I'm back from a maker of drive components that wants a brushless AC servo motor for single machine axes. They will build it on their own winding and assembly lines, 12,000 a year. Shorter and longer versions will follow, so tooling should serve all lengths.

**Ratings:** 3.4 N m at stall, 9.8 N m peak, 3,300 rpm, 1.1 kW, from 480 V class drives with a 560 to 680 V bus. The axes start and stop all day, so rotor inertia must stay under 1.5 kg cm². No holding brake is needed.

**Mounting (fixed by the machine):**
- Recess 80 H7, 3.5 mm deep; four M6 screws on a 100 mm circle, driven from the motor's side.
- Shaft end 16 k6, its tip 40 mm ahead of the mounting face, with a 5 mm key and an M5 centre thread.
- The shaft usually enters a gearbox, so oil splashes at it.

**Shaft load:** 500 N across the middle of the shaft end and 150 N pushing inward. Calculated bearing life is to be 20,000 hours at full speed.

**Cable:** one M23 quick-lock plug carries power, earth and feedback. The drive wants 18-bit absolute position within a turn, and winding temperature, over two wires. The outlet must turn through at least 270 degrees by hand.

**Room:** 105 mm square round the shaft, except for the cable outlet, which may rise 95 mm above the axis. Nothing may reach more than 200 mm behind the mounting face with the outlet turned any way, cable plug aside. Mass is at most 4 kg.

**Environment:** machine halls up to 40 °C, with hosing down. IP66 with the plug on.

**Service:** their technicians must be able to change the position sensor and the cable outlet without disturbing the rotor.

## Design

**What the shaft and the drive ask**

The hardest case for the shaft is 500 N at 20 mm ahead of the mounting face. With bearing centres 15 and 103 mm behind the face, the span is 88 mm and the overhang 35 mm. The rear bearing then carries 500 × 35/88 = 199 N and the front one 699 N. Peak torque is 9.8 N m. The electrical case is steady stall at 3.4 N m, when all the copper heat must leave through the housing.

**A slim, long rotor**

Torque grows with D²L and inertia with D⁴L. I could use one short magnet row on a 57 mm rotor, or two rows on a 40 mm rotor. The slim rotor comes to about 1.2 kg cm²: magnets 0.45, core 0.32, balance rings 0.12, shaft and the rest 0.3. The short one would double that and miss the 1.5 limit. Rows of 25.4 mm magnets also give the other lengths, one row at a time.

Eight poles and twelve teeth repeat their cogging every 360/24 = 15 degrees, so the two rows stand 7.5 degrees apart. The N45SH magnets are 3.5 mm thick and bonded to a laminated core. At full speed each pulls outward with 0.0086 kg × 0.018 m × 346² = 19 N, about 3 MPa in the 0.3 mm glass-fibre band, which bears hundreds. The running gap is 0.5 mm.

**Twelve separate teeth**

A one-piece stator ring would be stiff, but the openings between its tooth tips would be only 1.9 mm, and a winding needle needs an empty lane in every slot. I wind each tooth alone and close twelve into a ring with V tongues and grooves. Each carries 88 turns of 0.6 mm wire: 88 × 0.283 = 25 mm² of copper in 46 mm², or 54 %.

Four coils in series make 3.0 ohms cold, about 4.3 hot. I estimate 0.92 N m per ampere of peak current, to be tested. Stall then takes 3.7 A, or 2.6 A rms, and loses 3 × 2.6² × 4.3 = 87 W. At 3,300 rpm the EMF is 0.92/1.5 × 346 × √3 = 367 V peak between lines, or about 390 V with cold magnets, well under the 560 V bus.

Liners wrap each coil side. Epoxy, drawn in under vacuum, buries coils, joints and the ring board that connects them, and carries heat outward.

**A housing that comes in lengths**

A cast pot with its flange in one piece would save a joint, but each length would need its own die. I use an extruded 6063-T6 barrel, sawn to 99 mm here, between a front flange and a rear bearing plate, with a cover behind. Those three are die-cast in A380 and serve every length. They have about 1.5 degrees of draft or more on their outsides, and most machined faces carry 0.5 mm of stock. Iron housings would add about 1.7 kg and break the mass limit.

The barrel is shrunk onto the teeth by 0.09 to 0.12 mm. At 95 °C it still grips by 0.09 − 80 × 11e-6 × 75 = 0.02 mm, from which the tooth ring's own tolerance, not set yet, must still come. A 2.5 mm pin also keys the ring: 9.8 N m at 39 mm radius is 250 N, or 51 MPa in shear.

The outline is a cross. Its corner recesses leave room for the M6 screws and their key.

**Bearings that stay put when hot**

A 6204 in the flange locates the rotor. Its seat grips by only 0.01 mm, which aluminium loses after about 20 K of warming. A steel clamp plate therefore presses the outer ring against a shoulder, by my estimate with about 4 kN.

The barrel outgrows the shaft by roughly 0.06 mm over the span at 60 K, so the rear 6202 slides under a 60 N wave spring. An O-ring in its seat stops it creeping round. The rear bearing's hub reaches forward inside the ring board, which shortens the motor.

With a catalogue rating of 12.7 kN, the front bearing lasts (12,700/699)³ million turns, about 30,000 hours at 3,300 rpm. The spring cancels 60 of the 150 N inward, and the remaining 90 N is too little to raise the equivalent load.

**The shaft end**

The shaft is C45, turned and ground. Bending peaks at the rear end of the 17 mm seal track: 500 N × 25.2 mm/482 mm³ = 26 MPa. Peak torque presses the 25 mm key with 1,225 N, about 30 MPa on the hub's side.

The seal runs on a 17 mm track, with its open side toward the gearbox's oil. The track must be hardened, which the model doesn't specify yet. The track ends in a shoulder 2.9 mm ahead of the mounting face, so a hub stops 1.5 mm short of the lip.

**One cable, three plugs**

I buy the M23 swivel receptacle and the 18-bit encoder with its two-wire link. Inside the cover, three phase leads go to a latched plug on the ring board's header, which reaches through a window in the bearing plate. The earth lead goes to a tab on the plate and the data pair to the encoder. A thermistor on the winding reports through the encoder.

The leads run half round the encoder, power on one side and data on the other. That slack lets the cover be held 35 mm off while the plugs go in.

**Keeping water out**

Flange, barrel, plate and cover meet on spigots with 1.5 mm O-rings in 1.2 mm glands, a squeeze of a fifth. The spigots have 0.04 mm of play in the barrel, so they can shift either end of the rotor by only 0.02 mm in its 0.5 mm gap.

**Building it and opening it again**

1. Wind the teeth, close them in a collet and bond a retaining ring on each end.
2. Solder on the board, shrink on the barrel and pot the winding.
3. Build the rotor with its bearings, and clamp it to the flange.
4. Guide rotor and flange in on a mandrel, since the magnets pull sideways.
5. Fit the bearing plate, encoder and wired cover, then the seal and key.

The plate has its own four M3 screws. With the cover off, the rotor stays carried at both ends. The encoder then comes off by one M4 screw, two M3 screws and its plugs.

**Check against the brief**

- Torque, speed and 1.1 kW: to be tested. The teeth saturate near the peak, for which I estimate 12.5 A.
- 480 V class supply: not shown under load. The winding's inductance must be worked out, since its voltage drop adds to the EMF; insulation to be tested.
- Inertia: met, about 1.2 kg cm².
- Recess, screws and shaft end: met: 80 j6 pilot, 2.9 mm proud for the 3.5 mm recess; four 7 mm holes on 100 mm; end 16 k6, its tip 40 mm ahead of the face, with a 5 mm key and an M5 thread.
- Shaft load: met in strength; the shift under the inward push is open, as told below. With a notch factor of 3 and peak torque, the 26 MPa become about 100; C45 bears some 250 in rotating bending.
- Bearing life: met in fatigue, about 30,000 hours. Grease life when hot is to be tested.
- Cable and feedback: met with the bought units. The outlet turns 325 degrees.
- Width: met, 94.2 of 105 mm over the flange's screw lobes.
- Height: met, 84.7 of 95 mm above the axis.
- Length: met. The body ends at 155.6 mm; the outlet turned back reaches about 175 of 200 mm.
- Mass: met. The pieces add up to about 3.6 kg, over my own 3.3 kg budget but under 4.
- 40 °C, oil and IP66: to be tested.
- Service: met. The outlet unscrews from the loose cover, leads and all. A new encoder must be aligned to the winding.
- Shared tooling: met for castings, laminations, caps and the barrel's profile; each length needs its own shaft and liners.
- 12,000 a year: not shown; 144,000 teeth need cycle times from their winding line.

I see two weak spots. An inward push above 60 N, and the brief has 150, takes up the front bearing's own end play. That stays open: the buyer must allow the shift, or the spring must push harder than 150 N. And with no brake, the shaft coasts when the drive removes torque, so an axis that runs on could crush a hand. The instructions packed with each motor therefore demand that the drive brakes the axis to a standstill before it removes torque, and that the machine's guards stay locked until the axis stands, also when the power fails.

design.py (build123d, millimetres) builds the pieces and their assembly, and ends with product, the parts list, where each made piece names the folder of its shop programs. Its other words: bodies: what moves as one, the first standing still; joins: how the copies of a body hold; joints: a tree, each at 0 in the pose drawn; holds_by: the pair that keeps a setting, or hand, or load; flexible: thin and springy; stops: copies that meet at the end of a range; cables: drawn only; order: each copy with the way it comes from, and how far; show: about six seconds of the product at work; stands: false if it is held, hung or bolted down; mounted: what a wall, door or bench holds; part_of: the larger machine; in_place: wound, tied or threaded where it sits; carries: the load of its use; yearly: how many are made in a year; spec: the ratings, loads, sizes and flows of such a product; drives: what moves each axis; tolerances: datums, sizes and fits that matter, by piece. Part 1 of 3:

FILE: design.py
"""Brushless AC servo motor, frame 100, two stacks: 480 V, 3.4 N m, 3300 rpm, one-cable absolute feedback."""
import functools
import math

from build123d import *


# The motor's pieces have their z along the shaft, toward its tip, and their y up.
# Sizes named ..._Z are stations along the shaft, counted from the mounting face.

# Housing outline
FRAME = 89.4
HALF = FRAME / 2
RECESS = 28.5  # walls of the corner recesses, which leave room for M6 mounting screws and their key
RECESS_R, TIP_R = 6, 2
GROOVE_FROM, GROOVE_TO, GROOVE_DEEP = 9.7, 19, 4.5  # two grooves along each side
GROOVE_FLOOR = (14.2, 16.2)
DRAFT, CORE_DRAFT, ROOT_R = 1.5, 3, 0.8
CAST_STOCK = 0.5  # on the machined faces of the die castings
LEAD_IN = 0.5

# Front flange: IEC 60072 flange FF100, pilot 80 j6, four holes for M6
FLANGE_T, FLANGE_CORNER_R = 9.9, 5.5
PILOT_D, PILOT_H = 80, 2.9
BOLT_CIRCLE, BOLT_HOLE = 100, 7
TIE_R, TIE_ANGLE = 47, 30  # the housing screws
LOBE_R, LOBE_BLEND = 6.4, 6
TIE_CBORE, TIE_CBORE_DEEP, M4_CLEAR = 7.5, 6, 4.5
DISH_D, DISH_DEEP = 54, 0.4  # the pilot's face sinks toward the seal
SPIGOT_L, SHORT_SPIGOT_L, SPIGOT_PLAY = 6.5, 5, 0.04
FRONT_HUB_R, FRONT_SHOULDER_D = 27, 41  # seal and bearing stop on the two sides of one shoulder
POCKET_R, POCKET_FLOOR_Z, POCKETS, RIB = (28, 36.3), -1.5, 8, 2.5
RIM_SLOTS, RIM_SLOT_DEEP = [(41.8, 2.4, -21, 21), (41.6, 2.2, 37, 50), (44.5, 7, 59, 61)], 5.5  # radius, width, from and to what angle
AXIS_HEIGHT = TIE_R * math.cos(math.radians(TIE_ANGLE)) + LOBE_R

# Barrel
BARREL_L = 99
BARREL_REAR_Z = -FLANGE_T - BARREL_L
EXTRUDED_BORE, FRONT_SEAT_D, REAR_SEAT_D = 78, 79, 81
SHRINK_FIT, SHRINK_BAND = 0.09, 0.03  # the stator's seat is 80 U7, drawn at its largest; it still grips when hot
RELIEF_W, RELIEF_D = 1.3, 80.5  # lets the stator reach its step
TIE_THREAD_DEEP, TIE_DRILL_DEEP = 14, 17.5
STATOR_PIN_D, STATOR_PIN_L, STATOR_PIN_Z = 2.5, 6, -84  # keys the stator; it ends flush under the warning label
DOWEL_D, DOWEL_L, DOWEL_OUT, DOWEL_AT, DOWEL_DRILL_DEEP = 3, 8, 3, (15.5, 41.3), 7  # clocks the bearing plate
PIN_GRIP, PIN_PLAY = 0.02, 0.1

# Bearings (bore, outside, width, parting of the rings) and seals
FRONT_BEARING, FRONT_BEARING_Z = (20, 47, 14, 28.6), -8  # 6204, locating
REAR_BEARING, REAR_BEARING_Z = (15, 35, 11, 21.4), -97.5  # 6202, sliding
BEARING_GRIP, BEARING_SLIDE = 0.01, 0.02  # k5 on the shaft and M6 in the flange; G6 in the rear seat
# The clamp plate bends by its nip and then bears on the 6204's outer ring with about 4 kN, so the ring neither floats nor creeps
CLAMP_D, CLAMP_T, CLAMP_NIP, CLAMP_SCREW_R, CLAMP_BOSS_D = 66, 2.5, 0.2, 28.5, 7
FRONT_HUB_Z = FRONT_BEARING_Z - FRONT_BEARING[2] + CLAMP_NIP
M3_CLEAR, M3_SINK, M3_THREAD_DEEP, M3_DRILL_DEEP = 3.4, 6.72, 9.5, 11.5
# An O-ring in the rear seat lets the 6202 slide but not creep round, and keeps the wave washer in while the plate is handled
CREEP_RING, CREEP_GROOVE_D, CREEP_GROOVE_W = (34, 2), 38.4, 2.5
SHAFT_CLIP_T, SHAFT_CLIP_GROOVE, SHAFT_CLIP_SLOT = 1.2, 19, 1.3  # DIN 471
WAVE, WAVE_HIGH, WAVE_PRESS = (34.6, 29, 0.4), 1.7, 0.2  # outside, bore, thickness; 3.8 high when free, 60 N as fitted
SEAL_TRACK_D, SEAL_W, SEAL_Z, SEAL_EDGE, SEAL_RIBS = 17, 7, 2.4, 5, 16  # the sealing edge lies 5 from the back, as in DIN 3760
CORD, GLAND_DEEP, GLAND_W, GLAND_AT = 1.5, 1.2, 2, 1.5  # O-rings, squeezed by a fifth

# Bearing plate
PLATE_T = 4
PLATE_REAR_Z = BARREL_REAR_Z - PLATE_T
PLATE_SCREW_R = 44.5  # its own four screws, whose heads stand in the cover's cored corners
PLATE_RING_R, REAR_HUB_R, REAR_HUB_H, PLATE_HOLE = 36.5, 21, 12, 23
PLATE_RIBS, PLATE_RIB_H = (20, 90, 160, 200, 235, 305), 3.5
COVER_PILOT_D, COVER_PLAY, COVER_PILOT_WALL, BOSS_H, BOSS_D = 76, 0.08, 4, 3, 9
WINDOW, WINDOW_R, WINDOW_DRAFT = (20.4, 9), 27.5, 5  # the power header's way through the plate
GROMMET_R, GROMMET_D, GROMMET_GRIP, GROMMET_BARB, GROMMET_BARB_H = 28, 9, 0.6, 0.4, 1.5  # the thermistor's plug passes its hole
GROMMET_L = PLATE_T + 2 * CAST_STOCK
POWER_LEAD_D, DATA_LEAD_D, SENSOR_LEAD_D, LEAD_SQUEEZE = 2, 1, 0.8, 0.15
TETHER_R, EARTH_ANGLE = 25, 325
LOCK_WASHER_T, TAB_T, TAB_W, TAB_AT, TAB_H = 0.9, 0.8, 6.3, 6.2, 12  # the earth tab, DIN 46244
FLAG, FLAG_Z = (3.2, 8, 10), 4.5  # the earth lead's receptacle, and its foot above the boss

# Rear cover: halves of its sections as (x, y, corner radius), behind the screw ears and at the back
BODY_L, EAR_T, COVER_EDGE_R, COVER_BACK_T = 155.6, 3.5, 2.5, 3
COVER_L = BODY_L + PLATE_REAR_Z
COVER_FRONT = [(28.3, 44.5, 2.6), (28.3, 28.7, 5), (35.1, 27.3, 2.8), (35.4, 18.3, 5), (44.5, 15, 2.8),
               (44.5, -28.3, 2.6), (28.7, -28.3, 5), (27.3, -35.1, 2.8), (18.3, -35.4, 5), (15, -44.5, 2.8)]
COVER_BACK = [(21.3, 43.5, 4.5), (22, 27, 5), (28.2, 24, 2.8), (29.8, 16.8, 5), (37.3, 13, 2.8),
              (37.3, -23.5, 4.5), (24.5, -25.5, 5), (22, -32.3, 2.8), (14.3, -34, 5), (11, -41.6, 2.8)]
# Its room, likewise
ROOM_FRONT = [(25, 38.5, 3), (25, 29.8, 5), (35.3, 14.9, 3), (40.7, 12.5, 2), (40.7, -25, 3), (29.8, -25, 5), (14.9, -35.3, 3), (12.5, -40.7, 2)]
ROOM_BACK = [(18.5, 37.2, 3), (19.3, 25.5, 5), (29, 12.8, 3), (34.5, 10.3, 2), (34.5, -20.8, 3), (23.5, -22.8, 5), (11, -33, 3), (8.8, -38.3, 2)]
# The cores of an upper and a lower corner, each as its outline at the mouth, its outline at its floor, and its depth
CORNER_CORES = [([(26.1, 42.4, 2.8), (15.5, 42.4, 1.5), (15.5, 37.9, 1.5), (26.1, 31.3, 1.5)],
                 [(20, 41.2, 1.2), (16.6, 41.2, 1), (16.6, 38.4, 1), (20, 36.3, 1)], 37),
                ([(42.4, -26.1, 2.8), (42.4, -15.5, 1.5), (37.9, -15.5, 1.5), (31.3, -26.1, 1.5)],
                 [(39.4, -24.2, 1.8), (39.4, -17, 0.6), (37.7, -17, 0.6), (33.2, -24.2, 1)], 20)]
COVER_SEAT_DEEP = SHORT_SPIGOT_L + LEAD_IN
CLIP_ANGLE, CLIP_SCREW_R, CLIP_Z = 28, 31, -144  # two bosses, either side of the top
CLIP_BOSS_D, CLIP_PILOT_D, CLIP_PILOT_DEEP = 8, 2.9, 8.2  # cored for tapping screws ST3.5
CLIP_T, CLIP_W, CLIP_REACH, POWER_BUNDLE, DATA_BUNDLE = 1, 7.5, 7.7, 5, 3  # nylon P-clips
PAD_THREAD_DEEP, PAD_DRILL_DEEP, PAD_RIB_W, PAD_RIB_Y = 6.8, 8, 7, 32.5  # blind, in two ribs under the seat
PAD_W, PAD_R, PAD_Y = 29, 3.3, 43.4  # the connector's milled seat

# Shaft: end 16 k6 x 40 with a keyway to DIN 6885 and a centre hole M5 to DIN 332
SHAFT_D, SHAFT_OUT, SHAFT_CHAMFER = 16, 40, 0.8
SHOULDER_Z, UNDERCUT_D, UNDERCUT_W = PILOT_H, 15.6, 2  # a hub stops on the square shoulder, level with the pilot and ahead of the seal
KEY_W, KEY_L, KEY_GRIP, KEYWAY_DEEP, KEYWAY_L = 5, 25, 0.03, 3, 28  # keyway P9
RUN_OUT_W, RUN_OUT_ANGLE = 4.763, 42  # the keyway's end slopes up to the surface
CENTRE_D, END_THREAD_DEEP, END_DRILL_DEEP = 6.4, 12.5, 17
FRONT_SEAT_Z, COLLAR_D, REAR_SHOULDER_D, STUB_D, SHAFT_REAR_Z = -5.2, 26, 19.2, 14, -113.5
BALANCE_BORE, BALANCE_GRIP = 22, 0.04  # reamed H7 on a ground seat
CORE_SEAT_D = BALANCE_BORE + BALANCE_GRIP
TAPER_D, TAPER_L, TAPER = 9.25, 9, 1 / 3  # the encoder's 1:3 cone
TAPER_THREAD_DEEP, TAPER_DRILL_DEEP = 19, 23
SPLINE_W, SPLINE_DEEP = 4, 1.4  # the slot that keys the rotor core

# Stator: 12 teeth, 88 turns of 0.6 mm wire on each, four in series to a phase, in star
# A coil side has 46 mm2 inside its liner: the bare copper fills 54 % of it, and the wire at its largest (0.674, grade 2) 68 %.
TEETH, TURNS, STATOR_D, STATOR_BORE = 12, 88, 80, 41
STACK, STACK_Z, LAMINATION_T = 51, -36.5, 0.5
LAYERS = round(STACK / LAMINATION_T)
STACK_REAR_Z = STACK_Z - STACK
PITCH = 360 / TEETH
TOOTH_W, SHOE_W, SHOE_X, YOKE_X, PUNCH_R = 6.2, 8.8, 21.7, 34.6, 0.3
TONGUE_R, TONGUE_W, TONGUE_H = 37.9, 2.2, 0.8
INTERLOCK_D, INTERLOCK_H, INTERLOCK_GRIP = 1.5, 0.25, 0.02  # half-sheared pegs, which the die presses into the leaf before
TOOTH_INTERLOCKS = [(24.5, 0), (30.5, 0)]
PEG_D, RING_PEG_X, CAP_PEG_X, PEG_PLAY = 1.4, 37.1, 34.7, 0.1  # in the yoke, so the tooth keeps its width; the pegs locate, adhesive holds them
BACK_GROOVE_W, BACK_GROOVE_X = STATOR_PIN_D + PIN_PLAY, HALF - STATOR_PIN_L - PIN_PLAY  # one takes the barrel's pin, resin fills the others
# The liner closes round its coil side with a lap, and stands past the iron: 3 mm or more from wire to earth, and two layers between phases.
LINER_T, LINER_R, LINER_OVER, LINER_LAP, LINER_GAP = 0.25, 0.3, 2.8, 3.5, 0.1
SADDLE_R, CAP_WALL, CAP_LIP, CAP_INNER_H, CAP_OUTER_H, CAP_W = 1, 1.2, 1, 6.5, 10.4, 16
SADDLE_H = LINER_OVER + SADDLE_R
POST_W, POST_H, PIN_X, PIN_Y = 2.3, 8.8, 35.75, 2.9  # two posts on the cap's outer cheek carry the coil's terminal pins
WIRE_D, COIL_PIN_D, COIL_PIN_L, COIL_PIN_DEEP = 0.6, 0.8, 6.5, 2.4
RING_T, RING_INSIDE, RING_D = 2.5, 36, 78.6
GATE_ROOM = 0.6  # for the stubs of the gates on the caps' posts and on the ring's rim
RING_FLAT = FRONT_SEAT_D / 2 - GATE_ROOM
BOARD_T, BOARD_D, BOARD_BORE, COIL_HOLE, LEAD_HOLE, SENSOR_HOLE = 1.6, 75, 46, 1.2, 1.5, 2.4
BOARD_Z = STACK_REAR_Z - CAP_OUTER_H
PHASE_TEETH = (9, 11, 10)  # the teeth at which U, V and W begin; in that order the shaft turns clockwise, seen from its tip (IEC 60034-8)
HEADER, HEADER_R, HEADER_PITCH, HEADER_WALL, HEADER_TAIL = (18.4, 7.4, 18), 27.2, 5.7, 0.9, 1.2  # on the board, under the shaft
POWER_PLUG_IN, POWER_PLUG_OUT, LATCH_W, LATCH_BARB, LATCH_HOOK = 9, 9, 4, 0.6, 1  # the latch closes behind the bearing plate, clear of it
POTTING_BORE, POTTING_FRONT, POTTING_REAR = 42.6, 10.8, 14.2  # the resin's depth over the ends of the stack: it buries coil heads, board and joints
SENSOR_TOOTH, SENSOR_X, SENSOR = 1, 25.5, (4, 3, 1.5)

# Rotor: 8 poles in two rows, staggered against cogging
POLES, ROWS, STAGGER = 8, 2, 7.5
ROTOR_D, BAND_T, MAGNET_T, MAGNET_ARC, MAGNET_L, BOND_T = 40, 0.3, 3.5, 41, 25.4, 0.1
CORE_R = ROTOR_D / 2 - BAND_T - MAGNET_T - BOND_T
CORE_PLAY, CORE_RIB_W, CORE_RIB_H = 0.06, 1, 0.8  # retaining compound fills the play on seat and key
CORE_INTERLOCK_R = 13.6
BALANCE_D, BALANCE_T = 38, 4
COLLAR_Z = STACK_Z + BALANCE_T
CORE_SEAT_Z = STACK_REAR_Z - BALANCE_T - 1

# Encoder
ENCODER_D, ENCODER_L, TETHER_T, ENCODER_SHAFT_D, ENCODER_SCREW = 36, 26, 0.3, 12, 40
TETHER_Z = PLATE_REAR_Z - BOSS_H
ENCODER_Z = TETHER_Z - TETHER_T
ENCODER_SCREW_Z, TETHER_STUDS = -137, [(11.7, 0), (-11.7, 0)]
SOCKET_Z, DATA_ANGLE, SENSOR_ANGLE, PLUG = -130, 300, 45, (6, 6, 4)

# Connector: M23 x 1 quick-lock receptacle, angled, swivelling. Its z is up and its mouth looks along x
CONNECTOR_Z, OPENING_D = -133.3, 20
BASE_W, BASE_T, BASE_SHOULDER, BASE_H, BASE_SCREWS = 28, 4, 5.5, 10.8, 22.6
NECK_D, NECK_H, SWIVEL_D, WAY_D, SWIVEL = 24.4, 13.6, 20.6, 16.6, 325
ELBOW_D, ELBOW_H, ELBOW_FRONT, ELBOW_BACK, ELBOW_TOP = 26, 26.7, 23.5, 13.2, 41.3
MOUTH, NOSE_D, INSERT_D, PIN_BACK, PIN_TIP = 40, 21.4, 20, 13, 38.8
SOCKET_D, SOCKET_L, CONTACT_GRIP = 22.6, 4, 0.04  # the barrel's seat in the elbow
POWER_PINS = [(3, 5.2), (-3, 5.2), (6.6, 0), (-6.6, 0)]  # V, earth, U, W
DATA_PINS = [(0, -7), (3.5, -5.6)]
THREAD_GAPS, SHROUD_KEYS = [(0, 5.5), (47, 3), (133, 3), (180, 5.5)], [(90, 3.5), (35, 2), (145, 2), (205, 2), (335, 2)]  # angle and width
SWIVEL_Z, SWIVEL_SEAL_Z, BASE_RING, SWIVEL_RING = 2.8, 8.2, (21, 1), (18.8, 1)
SWIVEL_WAVE, SWIVEL_WAVE_HIGH, EARTH_SPRING_T = (20.4, 17.2, 0.2), 1, 0.3  # the two springs that earth the shell

# From its clip each bundle runs half round the encoder, power on one side and data on the other.
# That turn opens like a spring, so the cover can be held 35 mm off while the plugs go in
LOOP_R, LOOP_Z, LANE = 28.5, -143, 2.05

# Labels, as (length along the motor, height), and their middles
LABEL_T, LABEL_R = 0.1, 2.5
WARNING_LABEL, WARNING_AT = (35, 19), (-78.5, 0)
SERIAL_LABEL, SERIAL_AT = (16.5, 39), (-30.5, -6.3)

ON_FLOOR = (Align.CENTER, Align.CENTER, Align.MIN)
HANGING = (Align.CENTER, Align.CENTER, Align.MAX)


def polar(r, angle):
    return r * math.cos(math.radians(angle)), r * math.sin(math.radians(angle))


def both_sides(half):
    return half + [(-x, *rest) for x, *rest in reversed(half)]


def outline(corners, plane=Plane.XY):
    """A flat face through corners (x, y) or (x, y, radius)."""
    with BuildSketch() as flat:
        with BuildLine():
            Polyline(*[c[:2] for c in corners], close=True)
        make_face()
        for x, y, r in [c for c in corners if len(c) > 2]:
            fillet(flat.vertices().sort_by_distance((x, y, 0))[0], r)
    face = flat.sketch.face()
    return plane * (face if face.normal_at().Z > 0 else -face)


def section(corners):
    """Half a section of a round piece, through (radius, z)."""
    return outline(corners, Plane.XZ)


def ring_section(inner, outer, low, high, edge):
    """The section of a plain ring with chamfered edges."""
    return section([(inner + edge, low), (outer - edge, low), (outer, low + edge), (outer, high - edge),
                    (outer - edge, high), (inner + edge, high), (inner, high - edge), (inner, low + edge)])


def lean(depth, angle=DRAFT):
    return depth * math.tan(math.radians(angle))


FRONT_TIES = [polar(TIE_R, TIE_ANGLE + 90 * k) for k in range(4)]
REAR_TIES = [polar(TIE_R, a) for a in (TIE_ANGLE, 180 - TIE_ANGLE, 270 - TIE_ANGLE, 270 + TIE_ANGLE)]
BOLTS = [polar(BOLT_CIRCLE / 2, 45 + 90 * k) for k in range(4)]
TETHER_HOLES = [(TETHER_R, 0), (-TETHER_R, 0)]
EARTH_HOLE = polar(TETHER_R, EARTH_ANGLE)
PLATE_SCREWS = [polar(PLATE_SCREW_R, a) for a in (90 - TIE_ANGLE, 90 + TIE_ANGLE, 180 + TIE_ANGLE, -TIE_ANGLE)]
CLAMP_SCREWS = [polar(CLAMP_SCREW_R, 180 / POCKETS + 90 * k) for k in range(4)]
CLIP_ANGLES = (90 + CLIP_ANGLE, 90 - CLIP_ANGLE)  # power, data
CORE_INTERLOCKS = [polar(CORE_INTERLOCK_R, 45 + 90 * k) for k in range(4)]
SENSOR_PASS = polar(GROMMET_R, SENSOR_ANGLE)  # through the plate
BASE_HOLES = [(i * BASE_SCREWS / 2, j * BASE_SCREWS / 2) for i in (-1, 1) for j in (-1, 1)]


def body_corners(grooved=False):
    """The cross-shaped outline that barrel, plate and cover share."""
    floor = HALF - GROOVE_DEEP
    groove = [(HALF, GROOVE_TO, 0.5), (floor, GROOVE_FLOOR[1], 1), (floor, GROOVE_FLOOR[0], 1), (HALF, GROOVE_FROM, 0.5)]
    upper = [(RECESS, HALF, TIP_R), (RECESS, RECESS, RECESS_R), (HALF, RECESS, TIP_R / 2)] + groove * grooved
    return both_sides(upper + [(x, -y, r) for x, y, r in reversed(upper)])


# ---------------------------------------------------------------- housing

def flange_outline():
    with BuildSketch() as flat:
        RectangleRounded(FRAME, FRAME, FLANGE_CORNER_R)
        with Locations(*FRONT_TIES):
            Circle(LOBE_R)
        on_lobes = [v for v in flat.vertices() if any(abs(math.dist((v.X, v.Y), tie) - LOBE_R) < 1e-3 for tie in FRONT_TIES)]
        fillet([v for v in on_lobes if abs(max(abs(v.X), abs(v.Y)) - HALF) < 1e-3], LOBE_BLEND)
    return flat.sketch


def pocket_outline():
    """One of the pockets between the ribs that tie the flange's hub to its rim."""
    with BuildSketch() as flat:
        Circle(POCKET_R[1])
        Circle(POCKET_R[0], mode=Mode.SUBTRACT)
        with Locations((RIB / 2 / math.sin(math.pi / POCKETS), 0)):
            Polygon((0, 0), polar(FRAME, -180 / POCKETS), polar(FRAME, 180 / POCKETS), align=None, mode=Mode.INTERSECT)
        fillet(flat.vertices(), 2.5)
    return flat.sketch


def rim_cores():
    """Core the rim out from behind, between the spigot and the seats of the screws."""
    with BuildSketch() as flat:
        for quarter in range(0, 360, 90):
            for r, width, start, end in RIM_SLOTS:
                SlotArc(Edge.make_circle(r, start_angle=quarter + start, end_angle=quarter + end), width)
    return flat.sketch


@functools.cache
def flange_casting():
    """As it leaves the die, which parts at the mounting face."""
    s, back, rear = CAST_STOCK, -FLANGE_T - CAST_STOCK, -FLANGE_T - SPIGOT_L - CAST_STOCK
    pilot, seat, bore, shoulder = PILOT_D / 2 + s, FRONT_SEAT_D / 2 + s, FRONT_BEARING[1] / 2 - s, FRONT_SHOULDER_D / 2 - s
    hub, seal_z, seat_z = FRONT_HUB_Z - s, SEAL_Z - SEAL_W + s, FRONT_BEARING_Z - s
    with BuildPart() as casting:
        extrude(Plane.XY.offset(s) * flange_outline(), s - back, dir=(0, 0, -1), taper=DRAFT)
        revolve(section([(0, PILOT_H + s), (pilot, PILOT_H + s), (pilot + lean(PILOT_H, CORE_DRAFT), s, 0.6), (pilot + 2, s), (pilot + 2, back),
                         (seat + lean(SPIGOT_L), back, 0.6), (seat, rear), (FRONT_HUB_R + lean(rear - hub), rear, 0.5),
                         (FRONT_HUB_R, hub, 0.5), (0, hub)]), Axis.Z)
        pocket = extrude(Plane.XY.offset(rear) * pocket_outline(), POCKET_FLOOR_Z - rear, dir=(0, 0, 1), taper=CORE_DRAFT, mode=Mode.PRIVATE)
        pocket = pocket.fillet(1, pocket.edges().group_by(Axis.Z)[-1])
        with PolarLocations(0, POCKETS):
            add(pocket, mode=Mode.SUBTRACT)
        with Locations(*[(x, y, hub) for x, y in CLAMP_SCREWS]):
            Cone(CLAMP_BOSS_D / 2, CLAMP_BOSS_D / 2 + lean(-hub), -hub, align=ON_FLOOR)
        revolve(section([(0, PILOT_H + s), (bore + 0.2, PILOT_H + s), (bore - 0.3, seal_z, 0.8), (shoulder + 0.1, seal_z), (shoulder - 0.2, seat_z),
                         (bore - 0.4, seat_z, 0.8), (bore + 0.3, hub), (0, hub)]), Axis.Z, mode=Mode.SUBTRACT)
        cores = extrude(Plane.XY.offset(back) * rim_cores(), RIM_SLOT_DEEP, dir=(0, 0, 1), taper=CORE_DRAFT, mode=Mode.PRIVATE)
        add([core.fillet(0.5, core.edges().group_by(Axis.Z)[-1]) for core in cores.solids()], mode=Mode.SUBTRACT)
        with Locations(*[(x, y, s) for x, y in BOLTS]):
            Cone(BOLT_HOLE / 2 - s - lean(FLANGE_T, CORE_DRAFT), BOLT_HOLE / 2 - s, s - back, align=HANGING, mode=Mode.SUBTRACT)
        with Locations(*[(x, y, s) for x, y in FRONT_TIES]):
            Cone(TIE_CBORE / 2 - s - lean(TIE_CBORE_DEEP, 4), TIE_CBORE / 2 - s, TIE_CBORE_DEEP, align=HANGING, mode=Mode.SUBTRACT)
    return casting.part


def spigot(d, root, way, length=SHORT_SPIGOT_L):
    """A spigot with its O-ring groove, as (radius, z) from the joint face at root to the tip."""
    r = d / 2
    along = [(r, 0), (r, GLAND_AT), (r - GLAND_DEEP, GLAND_AT), (r - GLAND_DEEP, GLAND_AT + GLAND_W), (r, GLAND_AT + GLAND_W), (r, length - LEAD_IN),
             (r - LEAD_IN, length)]
    return [(x, root + way * z) for x, z in along]


def seal_seat():
    """(radius, z) from the pilot's face to the shoulder on which the seal stops."""
    bore, mouth = FRONT_BEARING[1] / 2, PILOT_H - DISH_DEEP
    return [(DISH_D / 2, PILOT_H), (bore + 0.3, mouth), (bore, mouth - 0.8), (bore, SEAL_Z - SEAL_W), (FRONT_SHOULDER_D / 2, SEAL_Z - SEAL_W)]


def bearing_seat():
    """(radius, z) from the end of the hub to the shoulder against which the bearing is clamped."""
    bore = (FRONT_BEARING[1] - BEARING_GRIP) / 2
    return [(bore + LEAD_IN, FRONT_HUB_Z), (bore, FRONT_HUB_Z + LEAD_IN), (bore, FRONT_BEARING_Z), (FRONT_SHOULDER_D / 2, FRONT_BEARING_Z)]


def tapped_hole(d, pitch, deep, drilled):
    """Half a section of a blind tapped hole that runs down from z = 0."""
    core = (d - pitch) / 2
    return section([(0, 0), (d / 2, 0), (d / 2, -deep), (core, -deep), (core, -drilled), (0, -drilled - lean(core, 31))])


def from_behind(places, z):
    return [Location((x, y, z), (180, 0, 0)) for x, y in places]


def make_front_flange():
    rear = -FLANGE_T - SPIGOT_L
    with BuildPart() as flange:
        add(flange_casting())
        # mounting face, pilot, the seats of seal and bearing, and the end of the hub
        revolve(section([(FRAME, 0), (PILOT_D / 2, 0), (PILOT_D / 2, PILOT_H - LEAD_IN), (PILOT_D / 2 - LEAD_IN, PILOT_H), *seal_seat(),
                         *bearing_seat()[::-1], (POCKET_R[1], FRONT_HUB_Z), (POCKET_R[1], FRONT_HUB_Z - 1), (0, FRONT_HUB_Z - 1), (0, 2 * PILOT_H),
                         (FRAME, 2 * PILOT_H)]), Axis.Z, mode=Mode.SUBTRACT)
        # joint face and spigot
        revolve(section([(FRAME, -FLANGE_T), *spigot(FRONT_SEAT_D - SPIGOT_PLAY, -FLANGE_T, -1, SPIGOT_L), (POCKET_R[1] - 2, rear),
                         (POCKET_R[1] - 2, rear - 1), (FRAME, rear - 1)]), Axis.Z, mode=Mode.SUBTRACT)
        with Locations(*BOLTS):
            Hole(BOLT_HOLE / 2)
        with Locations(*FRONT_TIES):
            CounterBoreHole(M4_CLEAR / 2, TIE_CBORE / 2, TIE_CBORE_DEEP)
        hole = revolve(tapped_hole(3, 0.5, M3_THREAD_DEEP, M3_DRILL_DEEP), Axis.Z, mode=Mode.PRIVATE)
        with Locations(*from_behind(CLAMP_SCREWS, FRONT_HUB_Z)):
            add(hole, mode=Mode.SUBTRACT)
    return flange.part


def make_clamp_plate():
    """It goes on the shaft ahead of the bearing, whose seal and inner ring its bore leaves free."""
    with BuildPart() as plate:
        with BuildSketch():
            Circle(CLAMP_D / 2)
            Circle(FRONT_SHOULDER_D / 2, mode=Mode.SUBTRACT)
        extrude(amount=CLAMP_T)
        with Locations(*from_behind(CLAMP_SCREWS, 0)):
            CounterSinkHole(M3_CLEAR / 2, M3_SINK / 2, counter_sink_angle=90)
    return plate.part


def barrel_bore():
    """(radius, z) from the rear face to the front face; the stator stops on the step."""
    step, seat, stator, front = STACK_Z + FLANGE_T, REAR_SEAT_D / 2, (STATOR_D - SHRINK_FIT) / 2, FRONT_SEAT_D / 2
    return [(seat + LEAD_IN, -BARREL_L), (seat, -BARREL_L + 1), (seat, -BARREL_L + SHORT_SPIGOT_L + 0.5), (stator, -BARREL_L + SHORT_SPIGOT_L + 2),
            (stator, step), (front, step), (front, -1), (front + LEAD_IN, 0)]


def make_barrel():
    with BuildPart() as barrel:
        extrude(outline(body_corners(grooved=True)), -BARREL_L)
        revolve(section([(0, -BARREL_L), *barrel_bore(), (0, 0)]), Axis.Z, mode=Mode.SUBTRACT)
        with Locations((0, 0, STACK_Z + FLANGE_T)):
            Cylinder(RELIEF_D / 2, RELIEF_W, align=HANGING, mode=Mode.SUBTRACT)
        hole = revolve(tapped_hole(4, 0.7, TIE_THREAD_DEEP, TIE_DRILL_DEEP), Axis.Z, mode=Mode.PRIVATE)
        with Locations(*FRONT_TIES, *from_behind(REAR_TIES, -BARREL_L)):
            add(hole, mode=Mode.SUBTRACT)
        hole = revolve(tapped_hole(3, 0.5, M3_THREAD_DEEP, M3_DRILL_DEEP), Axis.Z, mode=Mode.PRIVATE)
        with Locations(*from_behind(PLATE_SCREWS, -BARREL_L)):
            add(hole, mode=Mode.SUBTRACT)
        r = (DOWEL_D - PIN_GRIP) / 2
        hole = revolve(section([(0, 0), (r + 0.3, 0), (r, -0.3), (r, -DOWEL_DRILL_DEEP), (0, -DOWEL_DRILL_DEEP - lean(r, 31))]), Axis.Z,
                       mode=Mode.PRIVATE)
        with Locations(*from_behind([DOWEL_AT], -BARREL_L)):
            add(hole, mode=Mode.SUBTRACT)
        with Locations(Plane((HALF, 0, STATOR_PIN_Z + FLANGE_T), z_dir=(1, 0, 0))):
            Hole((STATOR_PIN_D - PIN_GRIP) / 2, STATOR_PIN_L)
    return barrel.part


def header_window():
    """At its wide end, which leads the header in."""
    grow = 2 * lean(GROMMET_L, WINDOW_DRAFT)
    with BuildSketch() as flat:
        with Locations((0, -WINDOW_R)):
            RectangleRounded(WINDOW[0] + grow, WINDOW[1] + grow, 2)
    return flat.sketch


REAR_SEAT_FLOOR = REAR_BEARING_Z - REAR_BEARING[2] - WAVE_HIGH - BARREL_REAR_Z
CREEP_RING_AT = REAR_BEARING_Z - REAR_BEARING[2] / 2 - BARREL_REAR_Z


@functools.cache
def plate_casting():
    """As it leaves the die, which parts at the face toward the barrel."""
    s, back, seat, high = CAST_STOCK, -PLATE_T - CAST_STOCK, REAR_BEARING[1] / 2 - CAST_STOCK, SHORT_SPIGOT_L
    ring, pilot, inner = REAR_SEAT_D / 2 + s, COVER_PILOT_D / 2 + s, COVER_PILOT_D / 2 + s - COVER_PILOT_WALL
    with BuildPart() as casting:
        extrude(Plane.XY.offset(s) * outline(body_corners()), s - back, dir=(0, 0, -1), taper=DRAFT)
        revolve(section([(0, back), (ring + 1.5, back), (ring + 1.5, s), (ring + lean(high, 2), s, ROOT_R), (ring, high + s),
                         (PLATE_RING_R, high + s), (PLATE_RING_R - lean(high, 5), s, ROOT_R),
                         (REAR_HUB_R + lean(REAR_HUB_H, CORE_DRAFT), s, ROOT_R), (REAR_HUB_R, REAR_HUB_H + s), (0, REAR_HUB_H + s)]), Axis.Z)
        for angle in PLATE_RIBS:
            with BuildSketch(Plane.XY.offset(s)):
                with Locations(polar((REAR_HUB_R + PLATE_RING_R) / 2, angle)):
                    Rectangle(PLATE_RING_R - REAR_HUB_R + 3, RIB + 0.5, rotation=angle)
            extrude(amount=PLATE_RIB_H, taper=CORE_DRAFT)
        revolve(section([(inner - 1.5, 0), (pilot + 1.5, 0), (pilot + 1.5, back), (pilot + lean(high, CORE_DRAFT), back, ROOT_R), (pilot, back - high),
                         (inner, back - high), (inner - lean(high, 5), back, ROOT_R), (inner - 1.5, back)]), Axis.Z)
        with Locations(*[(x, y, back) for x, y in (*TETHER_HOLES, EARTH_HOLE)]):
            Cone(BOSS_D / 2, BOSS_D / 2 + lean(BOSS_H, 5), BOSS_H, align=HANGING)
        revolve(section([(0, REAR_HUB_H + s), (seat + 0.2, REAR_HUB_H + s), (seat - 0.5, REAR_SEAT_FLOOR + s, 0.8),
                         (PLATE_HOLE / 2 + lean(PLATE_T, 5), REAR_SEAT_FLOOR + s), (PLATE_HOLE / 2, back), (0, back)]), Axis.Z, mode=Mode.SUBTRACT)
        extrude(Plane.XY.offset(s) * header_window(), s - back, dir=(0, 0, -1), taper=WINDOW_DRAFT, mode=Mode.SUBTRACT)
        with Locations((*SENSOR_PASS, back)):
            Cone(GROMMET_D / 2, GROMMET_D / 2 - lean(GROMMET_L, WINDOW_DRAFT), GROMMET_L, align=ON_FLOOR, mode=Mode.SUBTRACT)
    return casting.part


def make_bearing_plate():
    seat, tip = (REAR_BEARING[1] + BEARING_SLIDE) / 2, -PLATE_T - SHORT_SPIGOT_L
    with BuildPart() as plate:
        add(plate_casting())
        # joint face, spigot, and the bearing seat with its O-ring groove
        revolve(section([(FRAME, 0), *spigot(REAR_SEAT_D - SPIGOT_PLAY, 0, 1), (REAR_HUB_R + 2, SHORT_SPIGOT_L), (REAR_HUB_R + 2, REAR_HUB_H),
                         (seat + LEAD_IN, REAR_HUB_H), (seat, REAR_HUB_H - LEAD_IN), (seat, REAR_SEAT_FLOOR), (0, REAR_SEAT_FLOOR),
                         (0, 2 * REAR_HUB_H), (FRAME, 2 * REAR_HUB_H)]), Axis.Z, mode=Mode.SUBTRACT)
        with Locations((0, 0, CREEP_RING_AT)):
            Cylinder(CREEP_GROOVE_D / 2, CREEP_GROOVE_W, mode=Mode.SUBTRACT)
        # the cover's seat, its pilot with a round gland, and the tops of the bosses
        revolve(section([(FRAME, -PLATE_T), *spigot(COVER_PILOT_D - COVER_PLAY, -PLATE_T, -1), (0, tip), (0, tip - 1), (FRAME, tip - 1)]), Axis.Z,
                mode=Mode.SUBTRACT)
        with Locations(*[(x, y, -PLATE_T - BOSS_H) for x, y in (*TETHER_HOLES, EARTH_HOLE)]):
            Cylinder(BOSS_D / 2 + 1, 1, align=HANGING, mode=Mode.SUBTRACT)
        for places, d in ((REAR_TIES, M4_CLEAR), (PLATE_SCREWS, M3_CLEAR), ([DOWEL_AT], DOWEL_D + PIN_PLAY), (TETHER_HOLES, 3), ([EARTH_HOLE], 4)):
            with Locations(*places):
                Hole(d / 2)
    return plate.part


PAD_AT = CONNECTOR_Z - PLATE_REAR_Z


def cover_room():
    """Round at the mouth, where it seals on the plate's pilot."""
    r = COVER_PILOT_D / 2 - CAST_STOCK
    with BuildPart() as room:
        loft([outline(both_sides(ROOM_FRONT), Plane.XY.offset(CAST_STOCK)), outline(both_sides(ROOM_BACK), Plane.XY.offset(COVER_BACK_T - COVER_L))],
             ruled=True)
        fillet(room.edges().group_by(Axis.Z)[0], 1.5)
        revolve(section([(0, 0), (r, 0), (r - lean(COVER_L), -COVER_L), (0, -COVER_L)]), Axis.Z, mode=Mode.INTERSECT)
        revolve(section([(0, CAST_STOCK), (r + 0.2, CAST_STOCK), (r - 0.2, CAST_STOCK - COVER_SEAT_DEEP), (0, CAST_STOCK - COVER_SEAT_DEEP)]), Axis.Z)
    return room.part


def corner_cores():
    """Outside the seal; they thin the four corners and take the heads of the plate's screws."""
    with BuildPart() as cores:
        for mouth, floor, deep in CORNER_CORES:
            loft([outline(mouth, Plane.XY.offset(CAST_STOCK)), outline(floor, Plane.XY.offset(-deep))], ruled=True)
        mirror(about=Plane.YZ)
    return cores.part


def cover_section(z, inset=0.0):
    """The cover's outside at z behind its mouth."""
    share = (-z - EAR_T) / (COVER_L - EAR_T)
    face = outline(both_sides([tuple(a + share * (b - a) for a, b in zip(front, back)) for front, back in zip(COVER_FRONT, COVER_BACK)]))
    return Plane.XY.offset(z) * (Face(face.outer_wire().offset_2d(-inset)) if inset else face)


PAD = Plane((0, PAD_Y, PAD_AT), x_dir=(1, 0, 0), z_dir=(0, 1, 0))


def opening_core(above):
    """The side core of the opening for the leads, from under the ribs to so far above the seat."""
    r, deep = OPENING_D / 2 - CAST_STOCK, PAD_Y - PAD_RIB_Y + 1
    with BuildPart() as core:
        with Locations(PAD.offset(-deep)):
            Cone(r - lean(deep, 2), r + lean(above, 2), deep + above, align=ON_FLOOR)
    return core.part


@functools.cache
def cover_casting():
    """As it leaves the die, which parts at the mouth."""
    edge = [polar(COVER_EDGE_R, angle) for angle in (0, 22.5, 45, 67.5, 90)]
    with BuildPart() as casting:
        loft([cover_section(-EAR_T), cover_section(COVER_EDGE_R - COVER_L)], ruled=True)
        loft([cover_section(COVER_EDGE_R - COVER_L - back, COVER_EDGE_R - out) for out, back in edge])
        extrude(Plane.XY.offset(CAST_STOCK) * outline(body_corners()), EAR_T + CAST_STOCK, dir=(0, 0, -1), taper=DRAFT)
        add([cover_room(), corner_cores()], mode=Mode.SUBTRACT)
        for x in (-BASE_SCREWS / 2, BASE_SCREWS / 2):
            rib = [(x - PAD_RIB_W / 2, PAD_RIB_Y, 2.5), (x + PAD_RIB_W / 2, PAD_RIB_Y, 2.5), (x + PAD_RIB_W / 2, PAD_Y - 3),
                   (x - PAD_RIB_W / 2, PAD_Y - 3)]
            extrude(outline(rib, Plane.XY.offset(COVER_BACK_T - COVER_L - 0.5)), COVER_L - COVER_BACK_T - COVER_SEAT_DEEP + 1, taper=DRAFT)
        for angle in CLIP_ANGLES:  # bosses for the lead clips, run into the wall, with cored holes
            top = CLIP_Z - PLATE_REAR_Z
            with BuildSketch(Plane.XY.offset(top)):
                with Locations(polar(CLIP_SCREW_R + 2, angle)):
                    SlotCenterToCenter(4, CLIP_BOSS_D, rotation=angle)
            extrude(amount=COVER_L - COVER_BACK_T + top + 0.3, dir=(0, 0, -1), taper=-2)
            with Locations((*polar(CLIP_SCREW_R, angle), top)):
                Cone(CLIP_PILOT_D / 2 - 0.1, CLIP_PILOT_D / 2 + 0.1, CLIP_PILOT_DEEP, align=HANGING, mode=Mode.SUBTRACT)
        add(opening_core(3), mode=Mode.SUBTRACT)
    return casting.part


def make_rear_cover():
    with BuildPart() as cover:
        add(cover_casting())
        Box(2 * FRAME, 2 * FRAME, 1, align=ON_FLOOR, mode=Mode.SUBTRACT)
        revolve(section([(0, 0), (COVER_PILOT_D / 2 + lean(1, 30), 0), (COVER_PILOT_D / 2, -1), (COVER_PILOT_D / 2, -COVER_SEAT_DEEP),
                         (0, -COVER_SEAT_DEEP)]), Axis.Z, mode=Mode.SUBTRACT)
        with Locations(*REAR_TIES):
            Hole(M4_CLEAR / 2, EAR_T + 0.1)
        with BuildSketch(PAD):
            RectangleRounded(PAD_W, PAD_W, PAD_R)
        extrude(amount=3, mode=Mode.SUBTRACT)
        hole = revolve(tapped_hole(3, 0.5, PAD_THREAD_DEEP, PAD_DRILL_DEEP), Axis.Z, mode=Mode.PRIVATE)
        with Locations(PAD):
            Hole(OPENING_D / 2, PAD_Y - PAD_RIB_Y + 1)
            with Locations(*BASE_HOLES):
                add(hole, mode=Mode.SUBTRACT)
    return cover.part


# ---------------------------------------------------------------- stator

def along_joint(r, aside, side):
    """A point r along the joint on that side of a tooth, and aside of it counter-clockwise."""
    (x, y), (u, v) = polar(r, side * PITCH / 2), polar(aside, side * PITCH / 2 + 90)
    return x + u, y + v


def tooth_joint(side):
    """From the slot outward: a V tongue on one side of the yoke, its groove on the other."""
    return [along_joint(YOKE_X / math.cos(math.radians(PITCH / 2)), 0, side), along_joint(TONGUE_R - TONGUE_W / 2, 0, side),
            along_joint(TONGUE_R, TONGUE_H, side),
            along_joint(TONGUE_R + TONGUE_W / 2, 0, side), along_joint(STATOR_D, 0, side)]


def tooth_flank(side):
    return [(SHOE_X - 4, side * SHOE_W / 2), (SHOE_X, side * SHOE_W / 2, PUNCH_R), (SHOE_X, side * TOOTH_W / 2, PUNCH_R),
            (YOKE_X, side * TOOTH_W / 2, PUNCH_R), *tooth_joint(side)]


def interlocked(face, places, last):
    """One leaf of a pack. Its pegs press into the pits of the next; the last leaf is pierced instead, so that the packs part in the die."""
    with BuildPart() as leaf:
        extrude(face, LAMINATION_T)
        with Locations(*places):
            Cylinder(INTERLOCK_D / 2, LAMINATION_T if last else INTERLOCK_H, align=ON_FLOOR, mode=Mode.SUBTRACT)
        if not last:
            with Locations(*[(x, y, LAMINATION_T) for x, y in places]):
                Cylinder((INTERLOCK_D + INTERLOCK_GRIP) / 2, INTERLOCK_H, align=ON_FLOOR)
    return leaf.part


def make_tooth_lamination(last=False):
    with BuildSketch() as flat:
        add(outline(tooth_flank(-1) + tooth_flank(1)[::-1]))
        Circle(STATOR_D / 2, mode=Mode.INTERSECT)
        Circle(STATOR_BORE / 2, mode=Mode.SUBTRACT)
        with Locations((RING_PEG_X, 0), (CAP_PEG_X, 0)):
            Circle(PEG_D / 2, mode=Mode.SUBTRACT)
        with Locations((BACK_GROOVE_X + BACK_GROOVE_W / 2, 0)):
            RectangleRounded(BACK_GROOVE_W, BACK_GROOVE_W, PUNCH_R, mode=Mode.SUBTRACT)
    return interlocked(flat.sketch, TOOTH_INTERLOCKS, last)


def peg():
    r, length = (PEG_D - PEG_PLAY) / 2, 2 * PEG_D
    return section([(0, 0), (r, 0), (r, 0.4 - length), (r - 0.3, -length), (0, -length)])


def make_end_cap():
    """Stands on the end of a tooth: a hollow saddle for the coil between two cheeks; the outer one has slots for the wire and posts for the pins."""
    inner, outer, slot = SHOE_X - CAP_LIP, YOKE_X + CAP_WALL, PIN_Y + POST_W / 2
    with BuildPart() as cap:
        saddle = [(-TOOTH_W / 2, 0), (TOOTH_W / 2, 0), (TOOTH_W / 2, SADDLE_H, SADDLE_R), (-TOOTH_W / 2, SADDLE_H, SADDLE_R)]
        extrude(outline(saddle, Plane.YZ.offset(inner + CAP_LIP / 2)), YOKE_X - SHOE_X + CAP_LIP)
        cheek = [(-SHOE_W / 2, 0), (SHOE_W / 2, 0), (SHOE_W / 2 - lean(CAP_INNER_H), CAP_INNER_H, 2.5),
                 (lean(CAP_INNER_H) - SHOE_W / 2, CAP_INNER_H, 2.5)]
        extrude(outline(cheek, Plane.YZ.offset(inner)), CAP_LIP)
        prongs = [(0.5 * CAP_W, 0), (0.5 * CAP_W - lean(CAP_OUTER_H), CAP_OUTER_H, 0.8), (slot + 1.5, CAP_OUTER_H), (slot + 1.3, SADDLE_H + 1),
                  (slot + 0.2, SADDLE_H + 1), (slot + 0.1, POST_H)]
        extrude(outline(both_sides(prongs), Plane.YZ.offset(YOKE_X)), CAP_WALL)
        for face, way in ((inner, 1), (SHOE_X, -1), (YOKE_X, 1), (outer, -1)):  # draft on the cheeks
            foot = SADDLE_H if face in (SHOE_X, YOKE_X) else 0
            wedge = [(face, foot), (face + way * lean(CAP_OUTER_H, 1), foot + CAP_OUTER_H), (face, foot + CAP_OUTER_H)]
            extrude(outline(wedge, Plane.XZ), CAP_W, both=True, mode=Mode.SUBTRACT)
        for y in (-PIN_Y, PIN_Y):
            for z, narrower in ((0, 0), (POST_H, 2 * lean(POST_H, 0.7))):
                with BuildSketch(Plane.XY.offset(z)):
                    with Locations((PIN_X + 0.1, y)):
                        RectangleRounded(POST_W - 0.2 - narrower, POST_W - narrower, 0.5)
            loft(ruled=True)
        with Locations((PIN_X, -PIN_Y, POST_H), (PIN_X, PIN_Y, POST_H)):
            Hole((COIL_PIN_D - CONTACT_GRIP) / 2, COIL_PIN_DEEP)
        with BuildSketch():
            with Locations(((inner + YOKE_X) / 2, 0)):
                RectangleRounded(YOKE_X - inner - 2 * CAP_WALL, TOOTH_W - 2 * CAP_WALL, 0.6)
        extrude(amount=SADDLE_H - CAP_WALL, taper=DRAFT, mode=Mode.SUBTRACT)
        pin = revolve(peg(), Axis.Z, mode=Mode.PRIVATE)
        with Locations((CAP_PEG_X, 0)):
            add(pin)
    return cap.part


def slot_side(x, layers=1):
    """How far from the middle of its tooth a coil's wrap may reach, under so many layers of liner."""
    return lean(x, PITCH / 2) - (LINER_GAP + layers * LINER_T) / math.cos(math.radians(PITCH / 2))


COIL_X = (SHOE_X + LINER_T, YOKE_X - LINER_T)
LINER_L = STACK + 2 * LINER_OVER
LAP_X, FLAP_X = SHOE_X + LINER_LAP, SHOE_X + LINER_T + LINER_R  # the free ends of the short and the long flap
UNDER_FLAP = 1.1  # layers from the outside of the wrap to its short flap


def liner_corners(inside):
    """From the short flap's end round shoe, flank and yoke to the long flap's end."""
    t = LINER_T * inside
    r, shoe, flank, yoke = LINER_R + LINER_T - t, SHOE_X + t, TOOTH_W / 2 + t, YOKE_X - t
    ends = [x + lean(t, PITCH / 2) * math.cos(math.radians(PITCH / 2)) for x in (LAP_X, FLAP_X)]
    return [(ends[0], slot_side(ends[0], UNDER_FLAP + inside)), (shoe, slot_side(shoe, UNDER_FLAP + inside), r), (shoe, flank, r), (yoke, flank, r),
            (yoke, slot_side(yoke, inside), r), (ends[1], slot_side(ends[1], inside))]


def make_slot_liner():
    """Creased paper. Its flaps are held open while the tooth is wound, and then closed over the coil, the long one on top."""
    with BuildPart() as liner:
        extrude(outline(liner_corners(False) + liner_corners(True)[::-1]), LINER_L / 2, both=True)
    return liner.part


def coil_outline(x, over):
    """A turn round tooth and saddles, at x along the tooth."""
    y, z, r = TOOTH_W / 2 + over, STACK / 2 + SADDLE_H + over - LINER_T, SADDLE_R + over - LINER_T
    return outline([(y, z, r), (-y, z, r), (-y, -z, r), (y, -z, r)], Plane.YZ.offset(x))


def make_coil():
    (shoe, yoke), flank, wrap_z = COIL_X, TOOTH_W / 2 + LINER_T, -STACK / 2 - POST_H
    with BuildPart() as coil:
        loft([coil_outline(x, slot_side(x) - TOOTH_W / 2) for x in COIL_X], ruled=True)
        extrude(coil_outline(shoe, LINER_T), yoke - shoe, mode=Mode.SUBTRACT)
        # the turns clear the liner's folds and its short flap
        folds = [[(shoe, flank), (shoe + LINER_R, flank), (shoe, flank + LINER_R)], [(yoke, flank), (yoke - LINER_R, flank), (yoke, flank + LINER_R)],
                 [(yoke, slot_side(yoke) - 0.5), (yoke, slot_side(yoke, 0)), (yoke - 0.8, slot_side(yoke - 0.8, 0.5))],
                 [(shoe, slot_side(shoe, 3.1)), (shoe + LINER_R, slot_side(shoe + LINER_R, UNDER_FLAP + 1)),
                  (LAP_X + 0.1, slot_side(LAP_X + 0.1, UNDER_FLAP + 1)), (LAP_X + 0.1, slot_side(LAP_X, 0)), (shoe, slot_side(shoe, 0))]]
        for side in (-1, 1):
            for fold in folds:
                extrude(outline([(x, side * y) for x, y in fold]), LINER_L / 2, both=True, mode=Mode.SUBTRACT)
            with Locations((PIN_X, side * PIN_Y, wrap_z)):
                Cylinder(COIL_PIN_D / 2 + WIRE_D, 2 * WIRE_D, align=HANGING)
                with Locations(Plane((0, 0, -0.55 * WIRE_D), z_dir=(-1, 0, 0))):
                    Cylinder(WIRE_D / 2, PIN_X - yoke + 0.6, align=ON_FLOOR)
                Hole(COIL_PIN_D / 2, 2 * WIRE_D)
    return coil.part


def make_retaining_ring():
    """Notched inside round the caps' posts, and once outside for the barrel's pin. A flat keeps the gate's stub off the barrel."""
    with BuildPart() as ring:
        with BuildSketch():
            Circle(RING_D / 2)
            RegularPolygon(RING_INSIDE, TEETH, major_radius=False, rotation=PITCH / 2, mode=Mode.SUBTRACT)
            with PolarLocations(PIN_X, TEETH):
                with Locations((0, -PIN_Y), (0, PIN_Y)):
                    RectangleRounded(POST_W + 2 * GATE_ROOM, POST_W + 0.3, 0.5, mode=Mode.SUBTRACT)
            with Locations((BACK_GROOVE_X + BACK_GROOVE_W / 2, 0)):
                RectangleRounded(BACK_GROOVE_W, BACK_GROOVE_W + 0.6, 0.5, mode=Mode.SUBTRACT)
            with Locations((0, RING_FLAT)):
                Rectangle(RING_D, GATE_ROOM, align=(Align.CENTER, Align.MIN), mode=Mode.SUBTRACT)
        extrude(amount=RING_T)
        pin = revolve(peg(), Axis.Z, mode=Mode.PRIVATE)
        with PolarLocations(RING_PEG_X, TEETH):
            add(pin)
    return ring.part


def coil_end(tooth, side):
    """The pin of a coil's start (side -1) or finish (side 1)."""
    (x, y), (u, v) = polar(PIN_X, tooth * PITCH), polar(side * PIN_Y, tooth * PITCH + 90)
    return x + u, y + v


COIL_ENDS = [coil_end(tooth, side) for tooth in range(TEETH) for side in (-1, 1)]
LEAD_PADS = [(k * HEADER_PITCH, -HEADER_R) for k in (-1, 0, 1)]
SENSOR_WAY = polar(SENSOR_X, SENSOR_ANGLE)  # through the board
STACK_MIDDLE = STACK_Z - STACK / 2
SENSOR_Z = STACK_REAR_Z - SADDLE_H - (slot_side(SENSOR_X) - TOOTH_W / 2 - LINER_T)

COIL_PIN_Z = STACK_REAR_Z - POST_H + COIL_PIN_DEEP


def make_potting():
    """Drawn in under vacuum round a mandrel, it carries the coils' heat to the barrel."""
    board, end = BOARD_Z - BOARD_T - STACK_MIDDLE, -STACK / 2 - POTTING_REAR
    with BuildPart() as potting:
        for way, deep, d in ((1, POTTING_FRONT, FRONT_SEAT_D), (-1, POTTING_REAR, STATOR_D - SHRINK_FIT)):
            with BuildSketch(Plane.XY.offset(way * STACK / 2)):
                RegularPolygon(RING_INSIDE, TEETH, major_radius=False, rotation=PITCH / 2)
            extrude(amount=way * RING_T)
            with BuildSketch(Plane.XY.offset(way * (STACK / 2 + RING_T))):
                Circle(d / 2)
            extrude(amount=way * (deep - RING_T))
        Hole(POTTING_BORE / 2)
        with Locations((0, 0, -STACK / 2 - CAP_INNER_H - 1)):  # room for the plate's hub
            Cylinder(REAR_HUB_R + 1, POTTING_REAR, align=HANGING, mode=Mode.SUBTRACT)
        # what lies in it: wound teeth with their liners and caps, board, pins, header and thermistor
        with BuildPart(mode=Mode.PRIVATE) as tooth:
            loft([coil_outline(x, slot_side(x) - TOOTH_W / 2) for x in (SHOE_X, YOKE_X)], ruled=True)
            extrude(outline([(x, side * slot_side(x, 0)) for x, side in ((SHOE_X, -1), (YOKE_X, -1), (YOKE_X, 1), (SHOE_X, 1))]), LINER_L / 2,
                    both=True)
            with Locations((SHOE_X - CAP_LIP / 2, 0)):
                Box(CAP_LIP, SHOE_W, STACK + 2 * CAP_INNER_H)
            with Locations(((YOKE_X + RING_INSIDE) / 2, 0)):
                Box(RING_INSIDE - YOKE_X, CAP_W, STACK + 2 * CAP_OUTER_H)
            with Locations((PIN_X - 0.5, -PIN_Y), (PIN_X - 0.5, PIN_Y)):
                Box(POST_W + 1, POST_W, STACK + 2 * CAP_OUTER_H)
        with PolarLocations(0, TEETH):
            add(tooth.part, mode=Mode.SUBTRACT)
        with PolarLocations((SHOE_X + YOKE_X) / 2 + 1, TEETH, start_angle=PITCH / 2):
            Box(YOKE_X - SHOE_X - 2, 2 * LINER_GAP, STACK)
        with BuildSketch(Plane.XY.offset(board)):
            Circle(BOARD_D / 2)
            Circle(BOARD_BORE / 2, mode=Mode.SUBTRACT)
        extrude(amount=BOARD_T, mode=Mode.SUBTRACT)
        with Locations(*[(x, y, COIL_PIN_Z - STACK_MIDDLE) for x, y in COIL_ENDS]):
            Box(COIL_PIN_D + 0.1, COIL_PIN_D + 0.1, COIL_PIN_L, align=HANGING, mode=Mode.SUBTRACT)
        with Locations((0, -HEADER_R, board)):
            Box(*HEADER, align=HANGING, mode=Mode.SUBTRACT)
        with PolarLocations(SENSOR_X, 1, start_angle=SENSOR_ANGLE - PITCH / 4):
            with Locations((0, 0, board + BOARD_T)):
                Box(SENSOR[0] + 2.5, 11, SENSOR_Z - BOARD_Z + 0.7, align=ON_FLOOR, mode=Mode.SUBTRACT)
        with Locations((*SENSOR_WAY, board)):
            Cylinder(SENSOR_HOLE / 2, board - end, align=HANGING, mode=Mode.SUBTRACT)
    return potting.part


def make_ring_board():
    """It rests on the prongs of the rear caps, and their pins centre it. The thermistor's leads are laid into a notch in its bore."""
    with BuildPart() as board:
        with BuildSketch():
            Circle(BOARD_D / 2)
            Circle(BOARD_BORE / 2, mode=Mode.SUBTRACT)
            for places, d in ((COIL_ENDS, COIL_HOLE), (LEAD_PADS, LEAD_HOLE)):
                with Locations(*places):
                    Circle(d / 2, mode=Mode.SUBTRACT)
            SlotCenterPoint(polar(BOARD_BORE / 2, SENSOR_ANGLE), SENSOR_WAY, SENSOR_HOLE, mode=Mode.SUBTRACT)
        extrude(amount=BOARD_T)
    return board.part


def make_lead_grommet():
    """Slit with a knife and laid round the thermistor's leads, it wedges in the plate and catches on its far side."""
    r, waist = (GROMMET_D + GROMMET_GRIP) / 2, (GROMMET_D + GROMMET_GRIP) / 2 - lean(GROMMET_L, WINDOW_DRAFT)
    bore, tip = SENSOR_LEAD_D * (1 - LEAD_SQUEEZE), -GROMMET_L - GROMMET_BARB_H
    with BuildPart() as grommet:
        revolve(section([(bore, 0), (r, 0), (waist, -GROMMET_L), (waist + GROMMET_BARB, -GROMMET_L), (waist - GROMMET_BARB, tip), (bore, tip)]), Axis.Z)
    return grommet.part


def make_thermistor():
    with BuildPart() as thermistor:
        Box(*SENSOR, align=ON_FLOOR)
        fillet(thermistor.edges().group_by(Axis.Z)[-1], 0.5)
    return thermistor.part


# ---------------------------------------------------------------- rotor

def shaft_front():
    """(radius, z) from the tip to the collar."""
    seat = (FRONT_BEARING[0] + BEARING_GRIP) / 2
    return [(SHAFT_D / 2 - SHAFT_CHAMFER, SHAFT_OUT), (SHAFT_D / 2, SHAFT_OUT - SHAFT_CHAMFER), (SHAFT_D / 2, SHOULDER_Z),
            (SEAL_TRACK_D / 2 - 0.1, SHOULDER_Z), (SEAL_TRACK_D / 2, SHOULDER_Z - 0.3),
            (SEAL_TRACK_D / 2, FRONT_SEAT_Z), (seat - 0.3, FRONT_SEAT_Z), (seat, FRONT_SEAT_Z - 0.3), (seat, FRONT_BEARING_Z - FRONT_BEARING[2]),
            (COLLAR_D / 2 - 0.3, FRONT_BEARING_Z - FRONT_BEARING[2]), (COLLAR_D / 2, FRONT_BEARING_Z - FRONT_BEARING[2] - 0.3)]


def shaft_rear():
    """(radius, z) from the rear end to the collar."""
    seat, core, seat_end = (REAR_BEARING[0] + BEARING_GRIP) / 2, CORE_SEAT_D / 2, REAR_BEARING_Z - REAR_BEARING[2] - 1
    return [(STUB_D / 2 - LEAD_IN, SHAFT_REAR_Z), (STUB_D / 2, SHAFT_REAR_Z + LEAD_IN), (STUB_D / 2, seat_end - 1), (seat, seat_end),
            (seat, REAR_BEARING_Z), (REAR_SHOULDER_D / 2, REAR_BEARING_Z), (REAR_SHOULDER_D / 2, CORE_SEAT_Z), (core - LEAD_IN, CORE_SEAT_Z),
            (core, CORE_SEAT_Z + 1), (core, COLLAR_Z), (COLLAR_D / 2, COLLAR_Z)]


# On which diameter, how deep, how wide, and from where outside the shaft to its round end
KEYWAYS = [(SHAFT_D, KEYWAY_DEEP, KEY_W - KEY_GRIP, SHAFT_OUT + KEY_W, SHAFT_OUT - KEYWAY_L),
           (CORE_SEAT_D, SPLINE_DEEP, SPLINE_W, CORE_SEAT_Z - SPLINE_W, STACK_Z + SPLINE_W / 2 + 0.5)]
SHAFT_GROOVES = [(SHOULDER_Z, UNDERCUT_D, UNDERCUT_W), (FRONT_BEARING_Z, SHAFT_CLIP_GROOVE, SHAFT_CLIP_SLOT)]  # from where, diameter, width
RUN_OUT_Z = SHAFT_OUT - KEYWAY_L + KEY_W / 2
